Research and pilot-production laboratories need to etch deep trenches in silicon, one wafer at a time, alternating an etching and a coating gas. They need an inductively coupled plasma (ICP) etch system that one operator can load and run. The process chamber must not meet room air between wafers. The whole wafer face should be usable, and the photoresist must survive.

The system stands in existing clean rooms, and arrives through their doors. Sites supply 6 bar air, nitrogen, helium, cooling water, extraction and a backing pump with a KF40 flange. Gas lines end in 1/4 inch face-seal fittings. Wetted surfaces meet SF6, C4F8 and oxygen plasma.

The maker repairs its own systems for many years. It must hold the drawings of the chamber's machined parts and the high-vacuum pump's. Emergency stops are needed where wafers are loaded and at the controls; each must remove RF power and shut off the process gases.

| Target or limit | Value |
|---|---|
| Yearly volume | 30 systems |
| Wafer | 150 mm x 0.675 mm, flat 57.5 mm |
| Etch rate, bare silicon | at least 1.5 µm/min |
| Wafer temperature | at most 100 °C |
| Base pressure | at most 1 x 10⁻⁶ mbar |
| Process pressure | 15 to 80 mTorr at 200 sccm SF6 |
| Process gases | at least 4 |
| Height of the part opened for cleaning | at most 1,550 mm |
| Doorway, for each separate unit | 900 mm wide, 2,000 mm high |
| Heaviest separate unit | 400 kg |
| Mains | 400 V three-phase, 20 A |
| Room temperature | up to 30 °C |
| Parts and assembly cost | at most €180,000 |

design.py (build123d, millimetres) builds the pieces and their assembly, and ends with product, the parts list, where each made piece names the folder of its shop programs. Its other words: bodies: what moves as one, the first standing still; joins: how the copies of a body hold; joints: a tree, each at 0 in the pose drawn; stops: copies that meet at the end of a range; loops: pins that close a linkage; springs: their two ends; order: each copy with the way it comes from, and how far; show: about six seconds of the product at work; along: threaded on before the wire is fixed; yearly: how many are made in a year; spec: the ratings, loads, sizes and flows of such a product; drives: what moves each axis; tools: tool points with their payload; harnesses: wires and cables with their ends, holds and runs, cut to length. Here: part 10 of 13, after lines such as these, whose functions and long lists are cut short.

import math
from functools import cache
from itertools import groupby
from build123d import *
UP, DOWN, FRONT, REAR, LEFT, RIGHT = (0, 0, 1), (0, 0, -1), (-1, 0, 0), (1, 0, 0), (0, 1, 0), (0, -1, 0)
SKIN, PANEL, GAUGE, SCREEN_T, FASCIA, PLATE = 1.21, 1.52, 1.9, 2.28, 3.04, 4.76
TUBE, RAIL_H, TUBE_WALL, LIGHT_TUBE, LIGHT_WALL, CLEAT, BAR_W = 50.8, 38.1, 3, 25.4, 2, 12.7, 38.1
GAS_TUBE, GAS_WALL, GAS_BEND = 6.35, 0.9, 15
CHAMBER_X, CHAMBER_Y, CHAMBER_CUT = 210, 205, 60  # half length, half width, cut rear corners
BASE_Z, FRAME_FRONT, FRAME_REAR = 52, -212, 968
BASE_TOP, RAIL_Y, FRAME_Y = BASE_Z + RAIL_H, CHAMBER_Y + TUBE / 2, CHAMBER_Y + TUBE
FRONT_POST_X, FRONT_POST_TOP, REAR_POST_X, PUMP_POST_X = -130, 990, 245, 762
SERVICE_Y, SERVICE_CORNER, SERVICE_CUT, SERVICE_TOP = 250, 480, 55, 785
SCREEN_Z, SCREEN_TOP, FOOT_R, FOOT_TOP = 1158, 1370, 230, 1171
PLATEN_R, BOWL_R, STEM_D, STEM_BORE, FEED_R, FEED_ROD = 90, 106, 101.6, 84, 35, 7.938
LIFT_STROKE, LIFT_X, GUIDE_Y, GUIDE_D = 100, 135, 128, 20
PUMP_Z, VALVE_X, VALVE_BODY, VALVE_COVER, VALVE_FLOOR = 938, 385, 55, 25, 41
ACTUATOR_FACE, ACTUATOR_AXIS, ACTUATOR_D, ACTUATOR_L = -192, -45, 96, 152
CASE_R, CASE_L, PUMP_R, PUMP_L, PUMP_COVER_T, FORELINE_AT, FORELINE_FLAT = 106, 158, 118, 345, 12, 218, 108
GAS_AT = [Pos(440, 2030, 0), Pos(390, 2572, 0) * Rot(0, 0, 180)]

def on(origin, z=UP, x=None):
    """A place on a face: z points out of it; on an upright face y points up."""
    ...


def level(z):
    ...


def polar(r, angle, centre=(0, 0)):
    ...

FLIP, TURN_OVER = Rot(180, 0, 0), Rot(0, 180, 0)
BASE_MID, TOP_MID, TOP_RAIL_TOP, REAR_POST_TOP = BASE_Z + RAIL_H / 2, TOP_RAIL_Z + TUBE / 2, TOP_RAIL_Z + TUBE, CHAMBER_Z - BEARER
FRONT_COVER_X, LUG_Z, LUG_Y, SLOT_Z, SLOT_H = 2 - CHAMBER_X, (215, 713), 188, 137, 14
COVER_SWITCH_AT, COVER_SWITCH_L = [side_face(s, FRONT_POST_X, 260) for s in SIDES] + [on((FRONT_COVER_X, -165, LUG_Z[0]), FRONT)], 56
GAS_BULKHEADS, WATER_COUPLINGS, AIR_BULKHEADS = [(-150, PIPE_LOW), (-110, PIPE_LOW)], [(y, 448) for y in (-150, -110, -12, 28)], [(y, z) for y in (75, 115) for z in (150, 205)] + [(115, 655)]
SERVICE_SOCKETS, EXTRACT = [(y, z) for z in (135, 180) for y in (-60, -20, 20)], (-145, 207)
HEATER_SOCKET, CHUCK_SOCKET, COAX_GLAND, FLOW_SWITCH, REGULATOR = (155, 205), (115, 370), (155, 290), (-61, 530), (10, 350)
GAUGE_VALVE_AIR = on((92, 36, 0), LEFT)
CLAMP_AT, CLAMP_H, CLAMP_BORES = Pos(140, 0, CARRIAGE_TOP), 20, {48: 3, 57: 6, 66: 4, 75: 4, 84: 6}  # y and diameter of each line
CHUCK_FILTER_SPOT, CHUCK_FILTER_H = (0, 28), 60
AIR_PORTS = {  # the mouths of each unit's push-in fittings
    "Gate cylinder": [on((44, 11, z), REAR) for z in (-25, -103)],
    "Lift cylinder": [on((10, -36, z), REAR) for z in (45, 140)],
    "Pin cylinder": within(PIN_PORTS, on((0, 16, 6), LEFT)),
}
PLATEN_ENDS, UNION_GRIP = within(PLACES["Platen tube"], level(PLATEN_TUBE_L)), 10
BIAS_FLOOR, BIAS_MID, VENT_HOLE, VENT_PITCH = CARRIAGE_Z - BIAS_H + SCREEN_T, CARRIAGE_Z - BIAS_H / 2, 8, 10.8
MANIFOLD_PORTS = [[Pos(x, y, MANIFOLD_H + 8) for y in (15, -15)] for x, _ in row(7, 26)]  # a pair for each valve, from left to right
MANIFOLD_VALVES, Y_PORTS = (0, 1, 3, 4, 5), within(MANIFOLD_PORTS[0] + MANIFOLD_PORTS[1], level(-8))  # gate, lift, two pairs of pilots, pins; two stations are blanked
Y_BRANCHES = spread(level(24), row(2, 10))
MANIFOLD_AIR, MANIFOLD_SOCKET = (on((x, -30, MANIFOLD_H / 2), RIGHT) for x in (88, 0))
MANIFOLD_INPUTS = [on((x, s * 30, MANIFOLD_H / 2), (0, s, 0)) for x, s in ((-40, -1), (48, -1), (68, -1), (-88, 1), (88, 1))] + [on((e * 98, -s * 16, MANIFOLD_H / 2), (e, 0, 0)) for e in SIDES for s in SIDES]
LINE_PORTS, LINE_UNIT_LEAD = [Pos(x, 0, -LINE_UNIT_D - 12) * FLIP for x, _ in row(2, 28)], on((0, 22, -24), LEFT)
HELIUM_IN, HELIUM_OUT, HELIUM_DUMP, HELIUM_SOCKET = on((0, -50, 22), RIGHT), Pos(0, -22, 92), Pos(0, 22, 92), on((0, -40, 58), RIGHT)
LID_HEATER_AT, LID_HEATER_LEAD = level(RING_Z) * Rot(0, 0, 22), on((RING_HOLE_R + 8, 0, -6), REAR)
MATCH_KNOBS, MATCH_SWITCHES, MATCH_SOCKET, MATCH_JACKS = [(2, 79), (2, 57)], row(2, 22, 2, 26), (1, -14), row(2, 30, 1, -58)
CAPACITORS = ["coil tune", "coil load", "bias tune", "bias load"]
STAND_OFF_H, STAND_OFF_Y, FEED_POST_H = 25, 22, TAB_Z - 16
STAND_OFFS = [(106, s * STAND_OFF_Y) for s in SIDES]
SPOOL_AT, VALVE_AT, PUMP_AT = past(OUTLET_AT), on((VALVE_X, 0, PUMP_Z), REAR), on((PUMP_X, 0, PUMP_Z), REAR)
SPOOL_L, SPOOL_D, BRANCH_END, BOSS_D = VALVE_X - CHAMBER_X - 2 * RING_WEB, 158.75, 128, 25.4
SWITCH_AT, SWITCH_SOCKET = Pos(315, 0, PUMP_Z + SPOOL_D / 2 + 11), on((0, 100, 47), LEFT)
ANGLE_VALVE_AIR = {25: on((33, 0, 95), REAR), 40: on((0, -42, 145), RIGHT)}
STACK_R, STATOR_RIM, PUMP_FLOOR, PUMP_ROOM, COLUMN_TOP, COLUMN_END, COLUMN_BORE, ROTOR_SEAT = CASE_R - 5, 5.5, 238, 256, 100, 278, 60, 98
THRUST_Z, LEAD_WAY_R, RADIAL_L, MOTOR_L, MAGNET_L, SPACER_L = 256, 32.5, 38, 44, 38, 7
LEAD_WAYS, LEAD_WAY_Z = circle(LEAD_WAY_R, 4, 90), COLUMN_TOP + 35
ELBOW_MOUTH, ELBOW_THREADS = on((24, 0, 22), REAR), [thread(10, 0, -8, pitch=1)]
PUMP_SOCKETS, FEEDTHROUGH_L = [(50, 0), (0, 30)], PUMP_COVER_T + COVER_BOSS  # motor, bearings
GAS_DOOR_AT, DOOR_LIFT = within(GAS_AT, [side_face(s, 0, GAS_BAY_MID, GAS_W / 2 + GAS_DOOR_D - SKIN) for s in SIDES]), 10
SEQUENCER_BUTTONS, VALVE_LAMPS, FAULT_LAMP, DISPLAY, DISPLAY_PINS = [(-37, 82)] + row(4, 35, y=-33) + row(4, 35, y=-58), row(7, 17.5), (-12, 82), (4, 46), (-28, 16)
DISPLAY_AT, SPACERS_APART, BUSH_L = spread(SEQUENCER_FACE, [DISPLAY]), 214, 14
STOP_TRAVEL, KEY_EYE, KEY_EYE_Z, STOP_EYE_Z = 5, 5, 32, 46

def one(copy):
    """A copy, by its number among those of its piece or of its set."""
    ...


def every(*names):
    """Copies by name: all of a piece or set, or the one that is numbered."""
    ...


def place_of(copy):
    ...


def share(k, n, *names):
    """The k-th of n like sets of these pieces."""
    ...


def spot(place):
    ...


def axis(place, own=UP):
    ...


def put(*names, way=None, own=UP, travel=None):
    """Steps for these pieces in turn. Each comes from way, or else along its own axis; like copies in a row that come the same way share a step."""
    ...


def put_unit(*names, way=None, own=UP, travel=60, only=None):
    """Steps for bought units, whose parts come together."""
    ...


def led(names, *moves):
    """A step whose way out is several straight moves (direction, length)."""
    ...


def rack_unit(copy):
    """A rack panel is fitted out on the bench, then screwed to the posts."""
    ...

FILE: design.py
PANEL_STEPS = (put(*[c for c in every("Round socket")[len(SERVICE_SOCKETS):] if c != "Round socket-29"], "Chuck socket-2", "Heater socket-2", "Power socket", "Bearing socket", "RF jack", *every("RF plug")[:3],
                   *share(1, 2, "Data socket"), "Rack data screw", "Bond screw", *every("Push button")[len(MATCH_KNOBS):-2 * len(SEQUENCER_BUTTONS)], travel=25)
               + [step for nut, at in zip(every("Socket nut")[1:], GAS_AT) for step in led(nut, (UP, 60), (axis(at, LEFT), 190), (UP, 1300))]
               + put("Heater controller", "Panel meter", "Supply meter", "Gauge display", "Pump display", "Pressure controller", "Outlet strip", travel=200)
               + put_unit("Key switch", "Key") + put_unit("Stop switch", "Stop button", only=[0]) + led(["Stop switch-2", "Stop button-2", "Stop key"], (FRONT, 60))
               + put_unit("Isolator", "Isolator knob") + put("Isolator block", own=DOWN) + put("Spare key") + [{"put": [ring], "in_place": "opened"} for ring in every("Key ring")])
CLOSING_STEPS = (rack_unit("Rack back-1") + put("Rack side", "Lock side", "Rack side screw", "Head end panel", "Head back panel", "Head panel screw")
                 + [step for door in every("Gas door") for step in led(door, (UP, DOOR_LIFT + 4), (axis(place_of(door)), 30), (FRONT, 800))])


def joint(name, kind, place, travel=None, own=UP, base="frame", **more):
    return {"name": name, "type": kind, "on": base, "moves": name, "at": spot(place), "axis": axis(place, own), **({"range": travel} if travel else {}), **more}


def end_stops(name, travel, fixed, moving):
    return [{"joint": name, "at": end, "between": [moving, fixed]} for end in travel]


HAND_UNITS = {  # bought units that a hand works: type, range, the body that they are on, fixed part, moving part
    "isolator": ("hinge", [0, 90], "frame", "Isolator-1", "Isolator knob-1"),
    "lid clamp": ("hinge", [0, 90], "frame", "Lid clamp-1", "Lid clamp arm-1"),
    **{f"stop button {k}": ("slide", [-STOP_TRAVEL, 0], "frame", f"Stop switch-{k}", f"Stop button-{k}") for k in (1, 2)},
    **{f"key {k}": ("hinge", [0, 90], "frame", f"Key switch-{k}", f"Key-{k}") for k in (1, 2)},
    **{f"purge lock {k}": ("hinge", [0, 90], "purge door", f"Purge door lock-{k}", f"Purge door cam-{k}") for k in (1, 2)},
}
VACUUM = every("Chamber", "Floor flange", "Source foot", "Source tube", "Source lid", "Spool tube", "Valve body", "Valve cover", "Pump case", "Pump base", "Lock body", "Lock lid")


# ---------------------------------------------------------------- cables and hoses

def end(copy, by, mouth, **more):
    """The end of a harness; mouth is its place on that copy."""
    place = place_of(copy) * mouth
    return {"on": copy, "by": by, "at": spot(place), "out": axis(place), "row": axis(place, REAR), **more}


def socket(k, inside=False):
    return end(f"Round socket-{k}", "mould", level(-14) * FLIP) if inside else end(f"Round socket-{k}", "M12 8", level(12), keyed="coding")


def hank(top, w, h, turns, pitch, start=90):
    """Spare cable in loose turns that hang from top along its -y, no two quite alike; anticlockwise unless w is negative."""
    points = []
    for k in range(round(10 * turns) + 1):
        r = 0.5 + 0.06 * math.sin(k / 5)
        across, up = polar(r, start + 36 * k)
        points.append(spot(top * Rot(0, 0, 8 * math.sin(k / 8)) * Pos(w * across, h * (up - r), pitch * k / 10)))
    return points


def hung(copy, at, w, h, turns, pitch, clear=24):
    """Spare cable that hangs behind the rack, its turns bound one above the other; the end falls free."""
    points = hank(on(at, REAR), w, h, turns + 0.3, pitch * 0.6)
    way = [taped(copy, (*at[:2], round(at[2] + pitch * k / 10, 1)), RIGHT if w > 0 else LEFT) if k % 10 == 0 else (x + clear * (0.5 if k % 10 in (1, 9) else 1), y, z + pitch * k / 10) for k, (x, y, z) in enumerate(points)]
    return way + [(way[-1][0] + 25, way[-1][1] + w / 4, way[-1][2] - h / 4)]


def taped(copy, at, along):
    return {"by": "tape", "on": copy, "at": list(at), "along": list(along)}


def tied(copy, bridge, along):
    return {"tie": copy, "at": spot(bridge * level(3)), "along": list(along)}


def on_pump(x, angle, along):
    """A hold on the pump's base, so many degrees from its top toward the right."""
    return taped("Pump base-1", spot(Pos(x, 0, PUMP_Z) * Rot(angle, 0, 0) * level(PUMP_R + 4)), along)


def free_end(q):
    return Vector(q["at"]) + Vector(q.get("out", UP)) * PLUG_L.get(q.get("by", "tie").split()[0], 0) if isinstance(q, dict) else Vector(q)


def laid(first, way, last, holds, slack):
    """The run from first to last along a way of points and holds, with its free lengths; the holds are entered."""
    run, between, length = [first], [], 0
    for before, q in zip(way, way[1:]):
        length += (free_end(q) - free_end(before)).length
        if isinstance(q, dict):
            holds[f"h{len(holds) + 1}"] = q
            run, between, length = run + [5 * math.ceil(slack * length / 5), *between, f"h{len(holds)}"], [], 0
        else:
            between.append(list(q))
    del holds[run[-1]]
    return run[:-1] + [last]


def lead(name, cable, start, finish, *points, slack=1.02, **more):
    """A harness of one cable or hose, through points and holds. Without a finish it goes on, from its last point, to a unit that stands apart."""
    if not finish:
        finish, points = {"by": "open", "at": list(points[-1]), "out": [round(v, 3) for v in (free_end(points[-2]) - Vector(points[-1])).normalized()]}, points[:-1]
    holds = {}
    return {"name": name, "ends": {"a": start, "b": finish}, "runs": [laid("a", [start, *points, finish], "b", holds, slack)], "holds": holds, "cables": [{**cable, "from": "a", "to": "b"}], **more}


def core_colour(net, k):
    return {"PE": "green-yellow", "N": "blue", "GND": "blue"}.get(net.split("_")[-1], CORE_COLOURS[k % len(CORE_COLOURS)])


def cored(mm2, amps, nets, colour="grey", **more):
    """A cable with a core for each net, pin to pin; it is screened if it carries the bus or a gauge's signal."""
    cores = [[net, str(k + 1), str(k + 1), core_colour(net, k), 0.05 if net.startswith(("BUS", "PE", "SIGNAL", "RETURN")) else amps] for k, net in enumerate(nets.split())]
    return {"kind": f"{colour} {len(cores)}x{mm2:g} {'screened ' * ('BUS' in nets or 'SIGNAL' in nets)}cable", "cores": cores, **more}


def loom(name, size, amps, trunk, *branches, **more):
    """Single wires that join like nets in turn. The trunk and each branch are an end, its nets and its way; the branches part at the trunk's last hold."""
    ends, holds, pins = {f"e{k}": part[0] for k, part in enumerate((trunk, *branches))}, {}, {}
    for label, (_, nets, *_) in zip(ends, (trunk, *branches)):
        for pin, net in enumerate(nets.split(), 1):
            pins.setdefault(net, []).append(f"{label}.{pin}")
    ways = [[*way, spot(Pos(free_end(finish) + Vector(finish["out"]) * 30)), finish] for finish, _, *way in branches]
    if len(ways) == 1:
        runs = [laid("e0", [trunk[0], *trunk[2:], *ways[0]], "e1", holds, 1.02)]
    else:
        holds["fork"] = trunk[-1]
        runs = [laid("e0", [trunk[0], *trunk[2:]], "fork", holds, 1.02), *[laid("fork", [trunk[-1], *way], f"e{k}", holds, 1.05) for k, way in enumerate(ways, 1)]]
    wires = [[net, a, b, f"{size} {core_colour(net, k)}", 0.05 if net.startswith(SIGNALS) else amps] for k, (net, on_net) in enumerate(pins.items()) for a, b in zip(on_net, on_net[1:])]
    return {"name": name, "ends": ends, "holds": holds, "runs": [{"via": via, "cover": "ties" if via is runs[0] else "twisted"} for via in runs] if len(wires) > 1 else runs, "wires": wires, **more}


def fork(at, along):
    return {"at": list(at), "along": list(along)}


def soldered(copy, depth=BUSH_L, pitch=2.5, **more):
    """The lugs behind a part on a panel."""
    return end(copy, "solder", level(-depth) * FLIP, pitch=pitch, **more)


def second_row(k):
    """The lugs of a round socket that carry the covers' loop."""
    return end(f"Round socket-{k}", "solder", Pos(0, -4, -BUSH_L) * FLIP, pitch=1.8)


def cover_switch(k, nets, *way):
    return end(f"Cover switch-{k}", "lead", level(-COVER_SWITCH_L) * FLIP, pitch=1.8), nets, *way


def air_hose(cylinder, valve, k, branch, *points, slack=1.04):
    """The hose from a branch of the Y fitting on port k of a valve to that port of a cylinder."""
    return lead(f"{cylinder} hose {'AB'[k]}", AIR_HOSE, end("Air manifold-1", "fitting", Y_PORTS[2 * valve + k] * Y_BRANCHES[branch]), end(cylinder, "fitting", AIR_PORTS[cylinder.rpartition("-")[0]][k]),
                *points, slack=slack, after=HOSED)


def round_post(k):
    """The k-th cable's way from the service panel, round the right pump post."""
    x, y = PUMP_POST_X + TUBE / 2 + 4, -FRAME_Y - 4
    return [(690, -70 + 20 * k, 125), (780, -150 + 10 * k, 190), taped("Pump post-2", (x, -245 + 8 * k, 310), UP), (840, -262, 490), (845, -262, 590 - 8 * k), (815, -262, 640 - 8 * k),
            taped("Pump post-2", (PUMP_POST_X + 8, y, 652 - 8 * k), FRONT), (700, -275, 585 - 12 * k), (645 + 6 * k, -282, 450), (585, -282 - 7 * k, 386)]


def to_rack(k):
    """The k-th cable's way from the pump's end to the rack"""
    return [(900, 90 + 8 * k, 980), (950, 180, 820), taped("Top cross rail-2", (FRAME_REAR + 19, 195 - 8 * k, TOP_MID), DOWN), (1000, 330, 470 + 10 * k), (1010, 540, 400 + 20 * k)]


def header(k, reference, **more):
    return {"board": f"Match board-{k}", "ref": reference, **more}


def wired(name, start, finish, run, size, amps, nets, **more):
    """A harness of single wires, pin to pin; run is its free lengths, and the points and holds on its way."""
    return {"name": name, "ends": {"a": start, "b": finish}, "runs": [{"via": ["a", *[list(q) if isinstance(q, tuple) else q for q in run], "b"], **({"cover": "twisted"} if len(nets) > 1 and (run[0] > 100 or "holds" in more) else {})}],
            "wires": [[net, f"a.{pin}", f"b.{pin}", f"{size} {colour} PTFE", amps] for pin, (net, colour) in enumerate(nets.items(), 1)], **more}


def fan_leads(k):
    return end(f"Match fan-{k}", "lead", Pos(-5 * VENT_PITCH, 0) * FLIP * Rot(0, 0, 90), pitch=1.4)


def match_leads(k):
    """From the k-th capacitor's motor and potentiometer to its board."""
    job = CAPACITORS[k].split()[1].upper()
    return wired(f"{CAPACITORS[k].capitalize()} leads", end(f"Match motor-{k + 1}", "lead", on((0, 16.5, 55), LEFT), pitch=1.3), header(k // 2 + 1, f"J{k % 2 + 2}"), [58], "AWG26", 0.2,
                 {f"{job}_M1": "red", f"{job}_M2": "black", "+5V": "orange", f"{job}_WIPER": "yellow", "GND": "blue"}, after=one(f"Match board screw-{4 * (k // 2 + 1)}"))


def pump_leads(name, copy, way, z, loop, feedthrough, pins, size, amps, nets):
    """From a stator in the pump's column, through one of its lead ways, to these pins of a socket in the cover.
    They are soldered with the sockets tight in the cover and that beside the pump; the spare length then lies in a loop under it."""
    nets = {net: core_colour(net, k) for k, net in enumerate(nets.split())}
    start = end(copy, "lead", Pos(*LEAD_WAYS[way], z) * Rot(0, 0, 90 * way), pitch=4.5 / max(len(nets), 3))
    finish = end(feedthrough, "solder", Pos(*pins, -FEEDTHROUGH_L) * FLIP, pitch=1.8 if amps < 2 else 3)
    loop_r, sweep = loop
    path = [(LEAD_WAY_R, 0, 0), (LEAD_WAY_R, 0, 18), *[(loop_r, sweep * k / 6, 28) for k in range(1, 6)]]
    points = [spot(PUMP_AT * Pos(*polar(r, 90 + 90 * way + angle), COLUMN_END + past_end)) for r, angle, past_end in path]
    length = sum(map(math.dist, [start["at"], *points], [*points, finish["at"]]))
    return wired(name, start, finish, [round(length) + 8, *points], size, amps, nets, after=one("Column screw-4"))


def out_of_stem(angle, z, y):
    """Out of the stem's window, and through the clamp on the carriage."""
    return [(*[round(v) for v in polar(STEM_D / 2, angle)], z), {"by": "Hose clamp-1", "at": spot(CLAMP_AT * Pos(0, y, CLAMP_H / 2)), "along": list(REAR)}]


def to_coil(k):
    """From the notch in the service box's top, up through the matching box's grommet."""
    return [taped("Service top-1", (350 + 14 * k, 100.5, SERVICE_TOP + 1), UP), (350 + 10 * k, 135, 900), (350 + 10 * k, 142, 1000), taped("Hose grommet-1", (351 + 14 * k, 128, SCREEN_Z + 1), UP),
            (375 + 30 * k, 118, 1240), (415 + 30 * k, 85 - 10 * k, 1278 + 4 * k), (412 + 22 * k, 42 - 46 * k, 1277)]


def coil_end(k):
    return end(f"Coil union-{k}", "fitting", level(2 * UNION_GRIP))


def platen_end(copy):
    return end(copy, "fitting", level(2 * UNION_GRIP), after=copy)


def chuck_filter(x):
    return end("Chuck filter-1", "solder", Pos(x, 0, CHUCK_FILTER_H) * Rot(0, 0, 90), pitch=8)


def rf_input(k, way):
    return end(f"Capacitor bracket-{k}", "ring M4", on((*STAND_OFFS[0], STAND_OFF_H + FASCIA), way, UP))


def inside(bulkhead):
    return end(bulkhead, "fitting", level(-16) * FLIP)


def line_port(copy, k):
    return end(copy, "fitting", LINE_PORTS[k])


def pilot(valve, k):
    return end("Air manifold-1", "fitting", MANIFOLD_PORTS[valve][k])


def sensor_input(k):
    return end("Air manifold-1", "M8 4", MANIFOLD_INPUTS[k], keyed="labels")


def dock_lead(k, y, *way):
    """From the air manifold down the left rear post and out of the front cover's slot; it lies free until the load lock is docked."""
    x, r = REAR_POST_X + 8 - 16 * k, SERVICE_LEAD["d"] / 2
    return lead(f"Dock lead {k + 1}", SERVICE_LEAD, sensor_input(8 - k), None, (x, 180, 712 - 34 * k), *[taped("Rear post-1", (x, CHAMBER_Y - r, z), DOWN) for z in range(630, 200, -140)], (190, 200, 125 + 10 * k),
                taped("Base rail-1", (60, CHAMBER_Y + 16 - 10 * k, BASE_TOP + r), FRONT), (-30, 190 - 20 * k, 105), (-130, y + 15, 130), taped("Front cover-1", (FRONT_COVER_X - SKIN / 2, y, SLOT_Z - SLOT_H / 2 + r), FRONT),
                *way, slack=1.01, after=one("Front cover screw-4"))


def along_floor(k):
    """The k-th cable's way over the left base rail and round to the back of the rack"""
    return [taped("Base rail-1", (596 + 9 * k, RAIL_Y, BASE_TOP + 4), LEFT), (650 + 12 * k, 370 - 8 * k, 20), (930, 490 - 14 * k, 8), (1080 + 14 * k, 700, 10), (1090 + 10 * k, 930 + 10 * k, 170)]


def panel_loom():
    """Jog buttons, switches, service socket and monitor jacks of the coil's match."""
    parts = {"JOG_UP": soldered("Push button-1"), "JOG_DOWN": soldered("Push button-2"), "MANUAL": soldered("Match switch-1"), "SELECT": soldered("Match switch-2"), "BUS_A": soldered("Data socket-1", 8),
             "PHASE": soldered("Coaxial jack-1", 10), "MAG": soldered("Coaxial jack-2", 10)}
    parting, pins = (570, -100, 1275), dict(zip(parts, (1, 2, 3, 4, 6, 8, 9)))
    returns = ["board.5", *[f"{net}.2" for net in parts]]
    return {"name": "Match panel loom", "after": "Push button-2", "ends": {"board": header(1, "J6"), **parts}, "holds": {"fork": fork(parting, (0.8, -0.6, 0))},
            "runs": [{"via": ["board", 78, "fork"], "cover": "ties"}, *[["fork", round(1.12 * math.dist(parting, part["at"])), net] for net, part in parts.items()]],
            "wires": [*[[net, f"board.{pin}", f"{net}.1", "AWG26 white PTFE", 0.01] for net, pin in pins.items()], ["BUS_B", "board.7", "BUS_A.3", "AWG26 grey PTFE", 0.01],
                      *[["GND", a, b, "AWG26 blue PTFE", 0.01] for a, b in zip(returns, returns[1:])]]}


PLUG_L = {"M12": 40, "M23": 64, "D-sub": 34, "M8": 30, "push-pull": 34, "C13": 44, "C19": 52, "pluggable": 10}
CORE_COLOURS, SIGNALS = ("brown", "black", "grey", "white", "red", "orange", "violet", "pink"), ("BUS", "KEY", "ST", "READY", "FLOW", "CHUCK", "PE")
POWER_CABLE, COAX, LOOP_CABLE = {"kind": "black 4x1.5 cable", "d": 10, "amps": 8}, {"kind": "black RG213 coax", "d": 10.3, "amps": 4.5}, {"kind": "red 4x0.5 cable", "d": 6, "amps": 0.3}
BLACK_CABLE, GREY_CABLE = ({"kind": f"{colour} 8x0.25 screened cable", "d": 6.8, "amps": 1.5} for colour in ("black", "grey"))
SERVICE_LEAD = {"kind": "black 4x0.25 cable", "d": 5, "amps": 0.1}
AIR_HOSE, WATER_HOSE = {"kind": "blue PU hose 4x2.5", "d": 4}, {"kind": "white PU hose 10x6.5", "d": 10}
PILOT_HOSE, COOLANT_HOSE, HELIUM_HOSE = {"kind": "black PU hose 4x2.5", "d": 4}, {"kind": "white PU hose 6x4", "d": 6}, {"kind": "white PFA hose 4x2.5", "d": 4}
SENSOR_CABLE, BIAS_COAX, HEATER_CABLE = {"kind": "grey 4x0.14 chain cable", "d": 3, "amps": 0.1}, {"kind": "black RG400 coax", "d": 5, "amps": 2.5}, {"kind": "black 3x0.75 cable", "d": 6.5, "amps": 2.9}
CHUCK_CABLE, GAS_HOSE = {"kind": "black 2x0.34 screened 5 kV cable", "d": 6.5, "amps": 0.001}, {"kind": "grey 316L corrugated hose 6.35x4.6", "d": GAS_TUBE}
CHUCK_WIRES = {"+2kV": "AWG22 red silicone 5000 V", "-2kV": "AWG22 black silicone 5000 V"}
MOTOR_NETS, HALL_NETS, ARM_NETS = "U V W PE", "HALL_5V HALL_GND SIGNAL_U SIGNAL_V SIGNAL_W", "A+ A- B+ B- ARM_5V ARM_GND SIGNAL_A SIGNAL_B SIGNAL_HOME"
RADIAL_NETS = [f"X{k}+ X{k}- Y{k}+ Y{k}- SIGNAL_X{k} SIGNAL_Y{k} CARRIER{k} RETURN{k}" for k in (1, 2)]
AXIAL_NETS = ["Z1+ Z1-", "Z2+ Z2- SIGNAL_Z CARRIER3 RETURN3"]
BEARING_CABLE, MOTOR_CABLE = cored(0.25, 1.5, " ".join(RADIAL_NETS + AXIAL_NETS), "black", d=10.2), cored(0.25, 0.05, f"{MOTOR_NETS} {HALL_NETS}", "black", d=10.5)
MOTOR_CABLE["cores"][:4] = [[net, a, b, f"{colour} 1.5 mm2", amps if net == "PE" else 8] for net, a, b, colour, amps in MOTOR_CABLE["cores"][:4]]
DETECTOR_NETS = {"+5V": "orange", "PHASE_IN": "white", "MAG_IN": "yellow", "GND": "blue"}
CONTROL_NETS = {"VIN": "red", "GND": "blue", "BUS_A": "white", "BUS_B": "grey", "LOOP_IN": "violet", "LOOP_OUT": "brown"}
CHUCK_WAY, HOSED, BOXED, SCREENED = out_of_stem(31, 640, 66), one("Chamber bearer bolt-2"), "Service top-1", "Push button-2"
# Supplies: 400 V three-phase 20 A comes in by the gland to isolator, main breaker and contactor.
# The stop buttons and cover switches drop the safety relay. Its first contact feeds the contactor and the chuck supply. Its second feeds DRIVES, 24 V 7 A: air manifold and dump valve, pressure controller
# and valve actuator, lock and arm drive, gas cabinets, gas and vent valves. The air is then let off, the cylinders stand on their pilot check valves, and every gas valve springs shut.
# The lower breaker row, behind the contactor, feeds both generators, the backing pump and the transformer, whose 230 V goes by the upper row to pump drive, heaters and outlets.
# The upper row also feeds the power supply, 24 V 20 A; the crate board fuses that for each rear socket, and passes RS-485 to each module.
# Rack fans: crate board, 24 V 0.9 A, rack fan lead.
# Turbo motor and its Hall sensors: pump drive, 72 V 8 A, pump cable. Magnetic bearings and their five position sensors: pump drive, pump bearing cable.
# Valve actuator: pressure controller, 24 V 1.5 A, control cable 1 and valve cable.
# Cylinders, angle valves and the sealing ring: air at 6 bar from regulator and manifold, 24 V 0.4 A, control cable 2 and manifold cable;
# the reed, vacuum, air pressure and water flow switches and the wall probe go to its inputs.
# Match motors, fans, detectors and lid interlocks: the match boards, 24 V 0.5 A each from the card crate, by the match cables. Platen: bias generator, 300 W, bias cable.
# Chuck: chuck supply, 2 x 2 kV 1 mA, chuck cable, filter and leads. Wall and lid heaters: heater controller, 230 V 2.9 A, heater cable and leads. Helium controller: card crate, 24 V 0.2 A.
# Water with a corrosion inhibitor for copper and aluminium, 2.5 l/min, runs from coupling 4 through platen, coil, pump and flow switch to coupling 3.
# Helium runs from bulkhead 4 through its controller to the wafer's back, and is bled and dumped into the foreline.
# Gas sticks: the sequencer boards, 24 V 1.2 A each. Gas and vent valves: crate board, 24 V 0.2 A each.
# Process gas: bulkheads, sticks, manifolds, gas line, gas valve, chamber wall, pillar, lid. Nitrogen: from the purge panel to the pump, both vents and the line purge valve.
# Arm drive and the lock's valves and gauge: lock board, 24 V 1.6 A, lock cable. Gauges: gauge readout, 24 V 0.7 A, their own cables. Coil: generator, 1000 W, RF cable.
HARNESSES = [
    lead("Valve cable", BLACK_CABLE, socket(3), end("Valve actuator-1", "M12 8", on((24, -104, ACTUATOR_L - 29), RIGHT)), *round_post(2), (470, -290, 480), (407, -290, 616), (368, -305, 725), slack=1),
    lead("Control cable 1", BLACK_CABLE, socket(1), socket(21), *round_post(0), (532, -280, 472), (556, -280, 625), (626, -272, 740), (690, -200, 860), taped("Pump fitting-1", (704, -130, 948), UP),
         *hank(on((715, -70, 1115), (0.2, -0.8, 0.55)), -150, 150, 3.6, 5, -20), on_pump(700, 25, FRONT), (640, -20, 1100), (690, 30, 1150), (770, 40, 1110), on_pump(815, -20, REAR), *to_rack(0), (980, 740, 480)),
    lead("Control cable 2", BLACK_CABLE, socket(2), socket(22), *round_post(1), (542, -286, 468), (566, -286, 620), (636, -278, 735), (705, -205, 855), taped("Pump fitting-1", (726, -130, 948), UP), (738, -118, 997), on_pump(790, 52, REAR),
         *hank(on((795, -50, 1180), (0.3, -0.9, 0.3)), 190, 170, 3.8, 7, -54), on_pump(790, 58, REAR), *hank(on((790, -90, 1200), (0.3, -0.93, 0.2)), 210, 200, 2.8, 7, -54), on_pump(790, 64, REAR),
         (880, -60, 1010), *to_rack(1), (1000, 770, 460)),
    lead("Manometer cable", GREY_CABLE, end("Manometer cap-1", "D-sub 9", Pos(32, 32) * FLIP), socket(16), (385, -165, 1135), taped("Match chassis-1", (470, -60, SCREEN_Z - 4), (0.7, 0.7, 0)),
         (600, -10, 1100), on_pump(770, 36, REAR), *hank(on((772, -20, 1200), (0.3, -0.88, 0.35)), 190, 165, 3.8, 7, -54), on_pump(790, 44, REAR), (880, -30, 1020), *to_rack(2), (985, 730, 530)),

    lead("Gauge cable", BLACK_CABLE, end("Cold cathode gauge-1", "M12 8", level(92)), socket(17), (370, 300, 1070), (520, 190, 1060), (660, 30, 1070), on_pump(780, 6, REAR),
         *hank(on((790, 70, 1190), (0.1, -0.85, 0.5)), 220, 160, 3.8, 7, -54), on_pump(790, 16, REAR), *to_rack(3), (1000, 770, 570)),
    lead("Pump cable", MOTOR_CABLE, end("Hermetic socket-1", "M23 9", level(20)), end("Power socket-1", "M23 9", level(20)), (975, 75, 915), (1045, 290, 620), (1050, 490, 360), (985, 690, 360)),
    lead("Pump bearing cable", BEARING_CABLE, end("Bearing feedthrough-1", "M23 26", level(20)), end("Bearing socket-1", "M23 26", level(20)), (985, 25, 950), (1065, 270, 650), (1075, 490, 390), (1005, 765, 385)),
    lead("RF cable", COAX, end("RF plug-1", "mould", level(40)), end("RF plug-2", "mould", level(40)), (620, 215, 1020), (720, 310, 780), (900, 450, 420), (985, 590, 320), (950, 675, 330)),
    *[lead(f"Valve service lead {k}", SERVICE_LEAD, end("Valve actuator-1", "lead", on((ACTUATOR_D / 2, 0, z), REAR)), None,
           (425, -200 - z, 935), (425, -265, 860), (414, -275, 716), (441, -270, 567), (x + 3, -272, 358), (x, -272, low), slack=1) for k, (z, x, low) in enumerate(((14, 455, 175), (30, 424, 200)), 1)],
    lead("Water inlet hose", WATER_HOSE, end("Pump fitting-1", "fitting", ELBOW_MOUTH), end("Water coupling-1", "fitting", level(44)),
         (730, -190, 840), (762, -266, 770), (790, -268, 620), (825, -255, 440), (795, -280, 335), (720, -270, 330), (670, -190, 390), (635, -152, 442)),
    lead("Water outlet hose", WATER_HOSE, end("Pump fitting-2", "fitting", ELBOW_MOUTH), end("Water coupling-2", "fitting", level(44)),
         (720, -72, 780), (730, -65, 680), (840, 20, 580), (885, 60, 400), (820, -40, 250), (710, -95, 300), (650, -110, 430)),
    lead("Backing pump cable", POWER_CABLE, end("Power socket-2", "M23 9", level(20)), None, (965, 870, 405), (975, 780, 470), (935, 690, 660), (930, 700, 900), (930, 800, 1120), (905, 785, 1320),
         *hung("Rack handle-9", (872, 671, 1398), 270, 370, 6, 10, 60)),
    lead("Chiller cable", BLACK_CABLE, socket(26), None, (925, 810, 495), (925, 700, 540), (890, 680, 720), (855, 720, 950), (845, 790, 1200), (850, 765, 1345), *hung("Rack handle-9", (853.5, 671, 1400), 230, 300, 7, 7, 36)),
    lead("Stop loop cable", LOOP_CABLE, socket(13), None, (915, 950, 760), (915, 970, 950), (890, 990, 1220), (878, 1015, 1350), *hung("Rack handle-10", (870, 1099, 1398), -215, 215, 5, 6, 70)),
    lead("Host cable", GREY_CABLE, socket(8), None, (920, 995, 850), (900, 1000, 980), (865, 975, 1200), (858, 1005, 1345), *hung("Rack handle-10", (853.5, 1099, 1400), -270, 320, 6, 7, 38)),
    lead("Endpoint cable", GREY_CABLE, socket(15), None, (920, 1045, 760), (900, 1040, 960), (885, 1005, 1250), (878, 1020, 1385), *hung("Rack handle-10", (870.5, 1099, 1435), -240, 290, 3, 7, 52)),
    lead("Abatement cable", GREY_CABLE, socket(28), None, (925, 1010, 490), (920, 900, 465), (850, 800, 440), *hung("Lower socket panel-1", (828.5, 715, 418), 190, 250, 4, 7, 55)),
    lead("Lock pump cable", BLACK_CABLE, socket(27), None, (925, 960, 490), (910, 1020, 455), (845, 950, 430), *hung("Lower socket panel-1", (828.5, 850, 418), 160, 205, 4, 7)),
    lead("Alarm loop cable", LOOP_CABLE, socket(11), None, (910, 760, 710), (910, 715, 480), (900, 715, 320), (890, 670, 240), *hung("Rack post-4", (883, 598, 230), 160, 170, 4, 6)),
    *[hose for k in (0, 1) for hose in (
        air_hose("Gate cylinder-1", 0, k, 0),
        air_hose("Gate cylinder-2", 0, k, 1, (165, 74, 762 - 22 * k), (118, 64, 788 - 12 * k), taped("Lift cylinder-1", (LIFT_X - 34, 0, 792 - 10 * k), RIGHT),
                 (100, -80, 790 - 10 * k), (96, -135, 790 - 42 * k), (74, -161, 790 - 72 * k), slack=1.02),
        air_hose("Lift cylinder-1", 1, k, 1), air_hose("Lift cylinder-2", 1, k, 0, taped("Guide rod-2", (0, GUIDE_Y - 12.5, 770 - 50 * k), FRONT), slack=1.02),
        lead(f"Pin cylinder-1 hose {'AB'[k]}", AIR_HOSE, pilot(5, k), end("Pin cylinder-1", "fitting", AIR_PORTS["Pin cylinder"][k], after=one("Pin cylinder screw-2")),
             *[(x + 12 * k, y, z - 4 * k) for x, y, z in ((150, -85, 700), (60, -112, 660), (4, -80, 640), (-6, -46, 636))], slack=1.05, after=HOSED))],
    lead("Air supply hose", AIR_HOSE, inside("Air bulkhead-2"), line_port("Air regulator-1", 1), (485, 70, 215), (468, 40, 270), (448, 20, 325), after=BOXED),
    lead("Regulated air hose", AIR_HOSE, line_port("Air regulator-1", 0), end("Air manifold-1", "fitting", MANIFOLD_AIR), (430, -12, 355), (310, -80, 400), (255, -88, 540), after=BOXED),
    *[lead(f"{name} lead", cored(0.34, 0.1, "+24V GND GOOD", d=4.6), end(f"{name}-1", "lead", LINE_UNIT_LEAD, pitch=1.6), sensor_input(5 + k), *way, *[taped("Right service skin-1", (x, GAUGE + 2.4 - SERVICE_Y, 590 + 20 * k), FRONT) for x in (450, 380)],
           (300, -185 - 5 * k, 615 + 25 * k), (256, -168 - 8 * k, 675 + 25 * k), after=BOXED)
      for k, (name, way) in enumerate((("Air regulator", [(514, -20, 402), (518, -175, 410), (500, -225, 550)]), ("Water flow switch", [(511, -90, 590), (495, -215, 610)])))],
    lead("Manifold cable", GREY_CABLE, socket(2, True), end("Air manifold-1", "D-sub 9", MANIFOLD_SOCKET), (410, -30, 165), (275, -20, 420), after="Service top-1"),
    lead("Valve link", GREY_CABLE, socket(1, True), socket(3, True), (470, -72, 125), (415, -20, 112), (470, 32, 125), slack=1.08, after="Service top-1"),
    lead("Bias match cable", {**GREY_CABLE, "kind": "grey 10x0.14 screened chain cable", "amps": 0.4}, socket(6, True), end("Data socket-2", "D-sub 15", level(7)), (430, 10, 200), (395, -45, 330), (370, -65, 480), (290, -40, 540), slack=1.06, after="Service top-1"),
    lead("Platen coolant hose", COOLANT_HOSE, platen_end("Platen union-2"), inside("Water coupling-4"), (-31, -5, 840), (-21, 20, 770), (2, 26, 700), (26, 18, 645), *out_of_stem(21, 620, 57),
         (215, 56, 535), (275, 50, 440), (350, 42, 390), (440, 32, 435), after=BOXED),
    lead("Coil coolant hose", COOLANT_HOSE, platen_end("Platen union-1"), coil_end(1), (-20, 27, 830), (2, 35, 740), (18, 32, 670), *out_of_stem(49, 615, 84), (270, 100, 535), (350, 105, 630), *to_coil(0),
         after="Coil union-2"),
    lead("Coil return hose", COOLANT_HOSE, inside("Water coupling-1"), coil_end(2), (440, -145, 460), (385, -90, 560), (360, 40, 660), *to_coil(1), after="Coil union-2"),
    *[lead(f"Coolant return link {k + 1}", COOLANT_HOSE, inside(f"Water coupling-{k + 2}"), line_port("Water flow switch-1", k), (465, y, 450), (432, (2 * y + FLOW_SWITCH[0]) / 3, 490), slack=1.12, after=BOXED)
      for k, (y, _) in enumerate(WATER_COUPLINGS[1:3])],
    lead("Helium hose", HELIUM_HOSE, platen_end("Helium union-1"), end("Helium controller-1", "fitting", HELIUM_OUT), (14, 30, 800), (25, 24, 700), *out_of_stem(41, 650, 75), (250, 80, 510), (350, 105, 500),
         after=BOXED),
    lead("Helium supply hose", HELIUM_HOSE, inside("Air bulkhead-4"), end("Helium controller-1", "fitting", HELIUM_IN), (480, 120, 225), (470, 135, 370), (508, 118, 470), after=BOXED),
    lead("Helium dump link", HELIUM_HOSE, end("Helium controller-1", "fitting", HELIUM_DUMP), inside("Air bulkhead-5"), (410, 115, 600), (396, 115, 625), (412, 115, 650), (460, 115, 655), after=BOXED),
    lead("Helium dump hose", HELIUM_HOSE, end("Air bulkhead-5", "fitting", level(22)), end("Tube elbow-2", "fitting", ELBOW_MOUTH), (598, 116, 642), (611, 119, 605), (624, 122, 568)),
    lead("Helium controller link", GREY_CABLE, socket(4, True), end("Helium controller-1", "D-sub 9", HELIUM_SOCKET), (455, -45, 205), (445, 50, 310), (472, 105, 420), after=BOXED),
    {"name": "Chuck leads", "after": BOXED,
     "ends": {**{f"pole{k}": end(f"Chuck contact-{k}", "solder", level(-16) * FLIP, after="Chuck contact-2") for k in (1, 2)}, "filter": chuck_filter(-6)},
     "holds": {"fork": fork((20, 16, 900), DOWN)},
     "runs": [["pole1", 92, "fork"], ["pole2", 104, "fork"], {"via": ["fork", 298, [8, 25, 800], [-6, 29, 690], "filter"], "cover": "sleeve"}],
     "wires": [[net, f"pole{k}.1", f"filter.{k}", wire, 0.001] for k, (net, wire) in enumerate(CHUCK_WIRES.items(), 1)]},
    {"name": "Chuck filter leads", "after": BOXED, "ends": {"filter": chuck_filter(6), "socket": soldered("Chuck socket-1", pitch=5)}, "holds": {"clamp": CHUCK_WAY[1]},
     "runs": [{"via": ["filter", 205, [16, 28, 634], list(CHUCK_WAY[0]), "clamp", 500, [260, 68, 480], [370, 100, 370], "socket"], "cover": "sleeve"}],
     "wires": [[net, f"filter.{k}", f"socket.{k}", wire, 0.001] for k, (net, wire) in enumerate(CHUCK_WIRES.items(), 1)]},
    {"name": "Heater leads", "after": "Coil union-2",
     "ends": {**{f"heater{k}": end(f"Wall heater-{k}", "lead", level(-8) * FLIP, pitch=2.2) for k in (1, 2)}, "heater3": end("Lid heater-1", "lead", LID_HEATER_LEAD, pitch=2.2),
              "socket": end("Heater socket-1", "solder", level(-14) * FLIP, pitch=4)},
     "holds": {"left": taped("Manifold bar-1", (267, 170, 753), REAR), "right": taped("Manifold bar-1", (267, -170, 753), REAR), "fork": taped("Left service skin-1", (340, 243, 640), DOWN),
               "low": taped("Left service skin-1", (400, 243, 300), DOWN), "box": taped("Match chassis-1", (310, 154.5, 1335), REAR), "top": taped("Service top-1", (377, 100.5, SERVICE_TOP + 1), DOWN)},
     "runs": [["heater1", 150, "left", 185, "fork"], ["heater2", 150, "right", 490, [295, -120, 735], [295, 150, 715], "fork"],
              ["heater3", 155, "box", 595, [352, 138, 1275], [357, 122, 1190], [358, 122, 1130], [373, 135, 1010], [373, 125, 890], "top", 250, [370, 130, 735], [345, 215, 705], "fork"],
              {"via": ["fork", 355, "low", 215, "socket"], "cover": "ties"}],
     "cables": [{"kind": "red 3x0.5 silicone cable", "d": 5.5, "from": f"heater{k}", "to": "socket",
                 "cores": [[net, pin, pin, colour, amps] for pin, net, colour in (("1", "L", "brown"), ("2", "N", "blue"), ("3", "PE", "green-yellow"))]} for k, amps in ((1, 1.1), (2, 1.1), (3, 0.7))]},
    lead("Sealing ring hose", PILOT_HOSE, pilot(3, 1), end("Tube elbow-3", "fitting", ELBOW_MOUTH), (192, -6, 715), (188, -10, 765), (240, 10, 805), (315, 60, 830), (338, 102, 900), (345, 120, 972), after=BOXED),
    lead("Roughing valve hose", PILOT_HOSE, pilot(3, 0), end("Roughing valve-1", "fitting", ANGLE_VALVE_AIR[25]), (198, 8, 752), (235, 45, 800), (250, 85, 860), (252, 115, 928), after="Vacuum switch-1"),
    lead("Gauge valve hose", PILOT_HOSE, pilot(4, 0), end("Gauge valve-1", "fitting", GAUGE_VALVE_AIR), (198, -30, 752), (240, -50, 800), (272, -80, 865),
         taped("Spool tube-1", (280, -SPOOL_D / 2 - 2, PUMP_Z), UP), (300, -100, 1005), (350, -125, 1040), (420, -150, 1062), after="Gauge valve-1"),
    lead("Foreline pilot link", PILOT_HOSE, pilot(4, 1), inside("Air bulkhead-1"), (202, -26, 700), (200, -27, 678), (228, -28, 676), taped("Manifold bar-1", (267, -28, 688), REAR), (340, -20, 600),
         (345, 10, 300), (420, 65, 160), after=BOXED),
    lead("Foreline valve hose", PILOT_HOSE, end("Air bulkhead-1", "fitting", level(22)), end("Foreline valve-1", "fitting", ANGLE_VALVE_AIR[40]), (592, 75, 168), (602, 50, 300), (606, 8, 405)),
    lead("Pump purge hose", PILOT_HOSE, end("Tube elbow-1", "fitting", ELBOW_MOUTH), end("Air bulkhead-3", "fitting", level(22)),
         (757, -132, 860), (752, -60, 795), (740, 50, 780), (680, 85, 745), (636, 85, 660), (620, 105, 400), (595, 112, 170)),
    lead("Pin switch lead", SENSOR_CABLE, end("Pin cylinder-1", "lead", on((14.5, 9, 47), REAR), after=one("Pin cylinder screw-2")), sensor_input(0), *out_of_stem(26, 590, 48), (210, 44, 545), (255, 40, 590), after=BOXED),
    lead("Lift switch lead", SENSOR_CABLE, end("Lift cylinder-1", "lead", on((32, 20, 135), REAR)), sensor_input(1), (200, -40, 665), (220, -48, 625), (245, -48, 628), after=BOXED),
    lead("Gate switch lead", SENSOR_CABLE, end("Gate cylinder-2", "lead", on((32, -10, -70), REAR)), sensor_input(2), (150, -170, 730), (220, -130, 640), (246, -80, 622), after=BOXED),
    lead("Vacuum switch lead", SENSOR_CABLE, end("Vacuum switch-1", "M8 4", SWITCH_SOCKET), sensor_input(3), (312, 158, 1055), (290, 140, 1005), (268, 100, 970), (266, 98, 880), after="Vacuum switch-1"),
    lead("Wall probe lead", SENSOR_CABLE, end("Wall probe-1", "lead", level(-8) * FLIP), sensor_input(4), (175, -90, 778), (210, -95, 795), (238, -90, 806), after=BOXED),
    dock_lead(0, 115, (-245, 140, 165), (-232, 198, 264), (-225, 271, 383), (-225, 323, 449), (-225, 367, 465)),
    dock_lead(1, 17, (-245, -5, 120), (-250, -60, 55), (-290, -159, 3), (-337, -212, 3)),
    lead("Helium controller cable", GREY_CABLE, socket(4), socket(19), (630, -45, 180), (665, 60, 150), *along_floor(4), (1000, 940, 520)),
    lead("Bias control cable", GREY_CABLE, socket(6), socket(24), (620, 40, 175), (642, 130, 125), *along_floor(3), (1000, 935, 480)),
    lead("Heater cable", HEATER_CABLE, *[end(f"Heater socket-{k}", "M12 power 4", level(12)) for k in (1, 2)], (635, 150, 185), (620, 160, 120), *along_floor(0), (1000, 1030, 470), slack=1),
    lead("Chuck cable", CHUCK_CABLE, *[end(f"Chuck socket-{k}", "push-pull 2", level(12)) for k in (1, 2)], (640, 120, 340), (645, 150, 160), *along_floor(2),
         (1010, 1035, 520), slack=1.005),
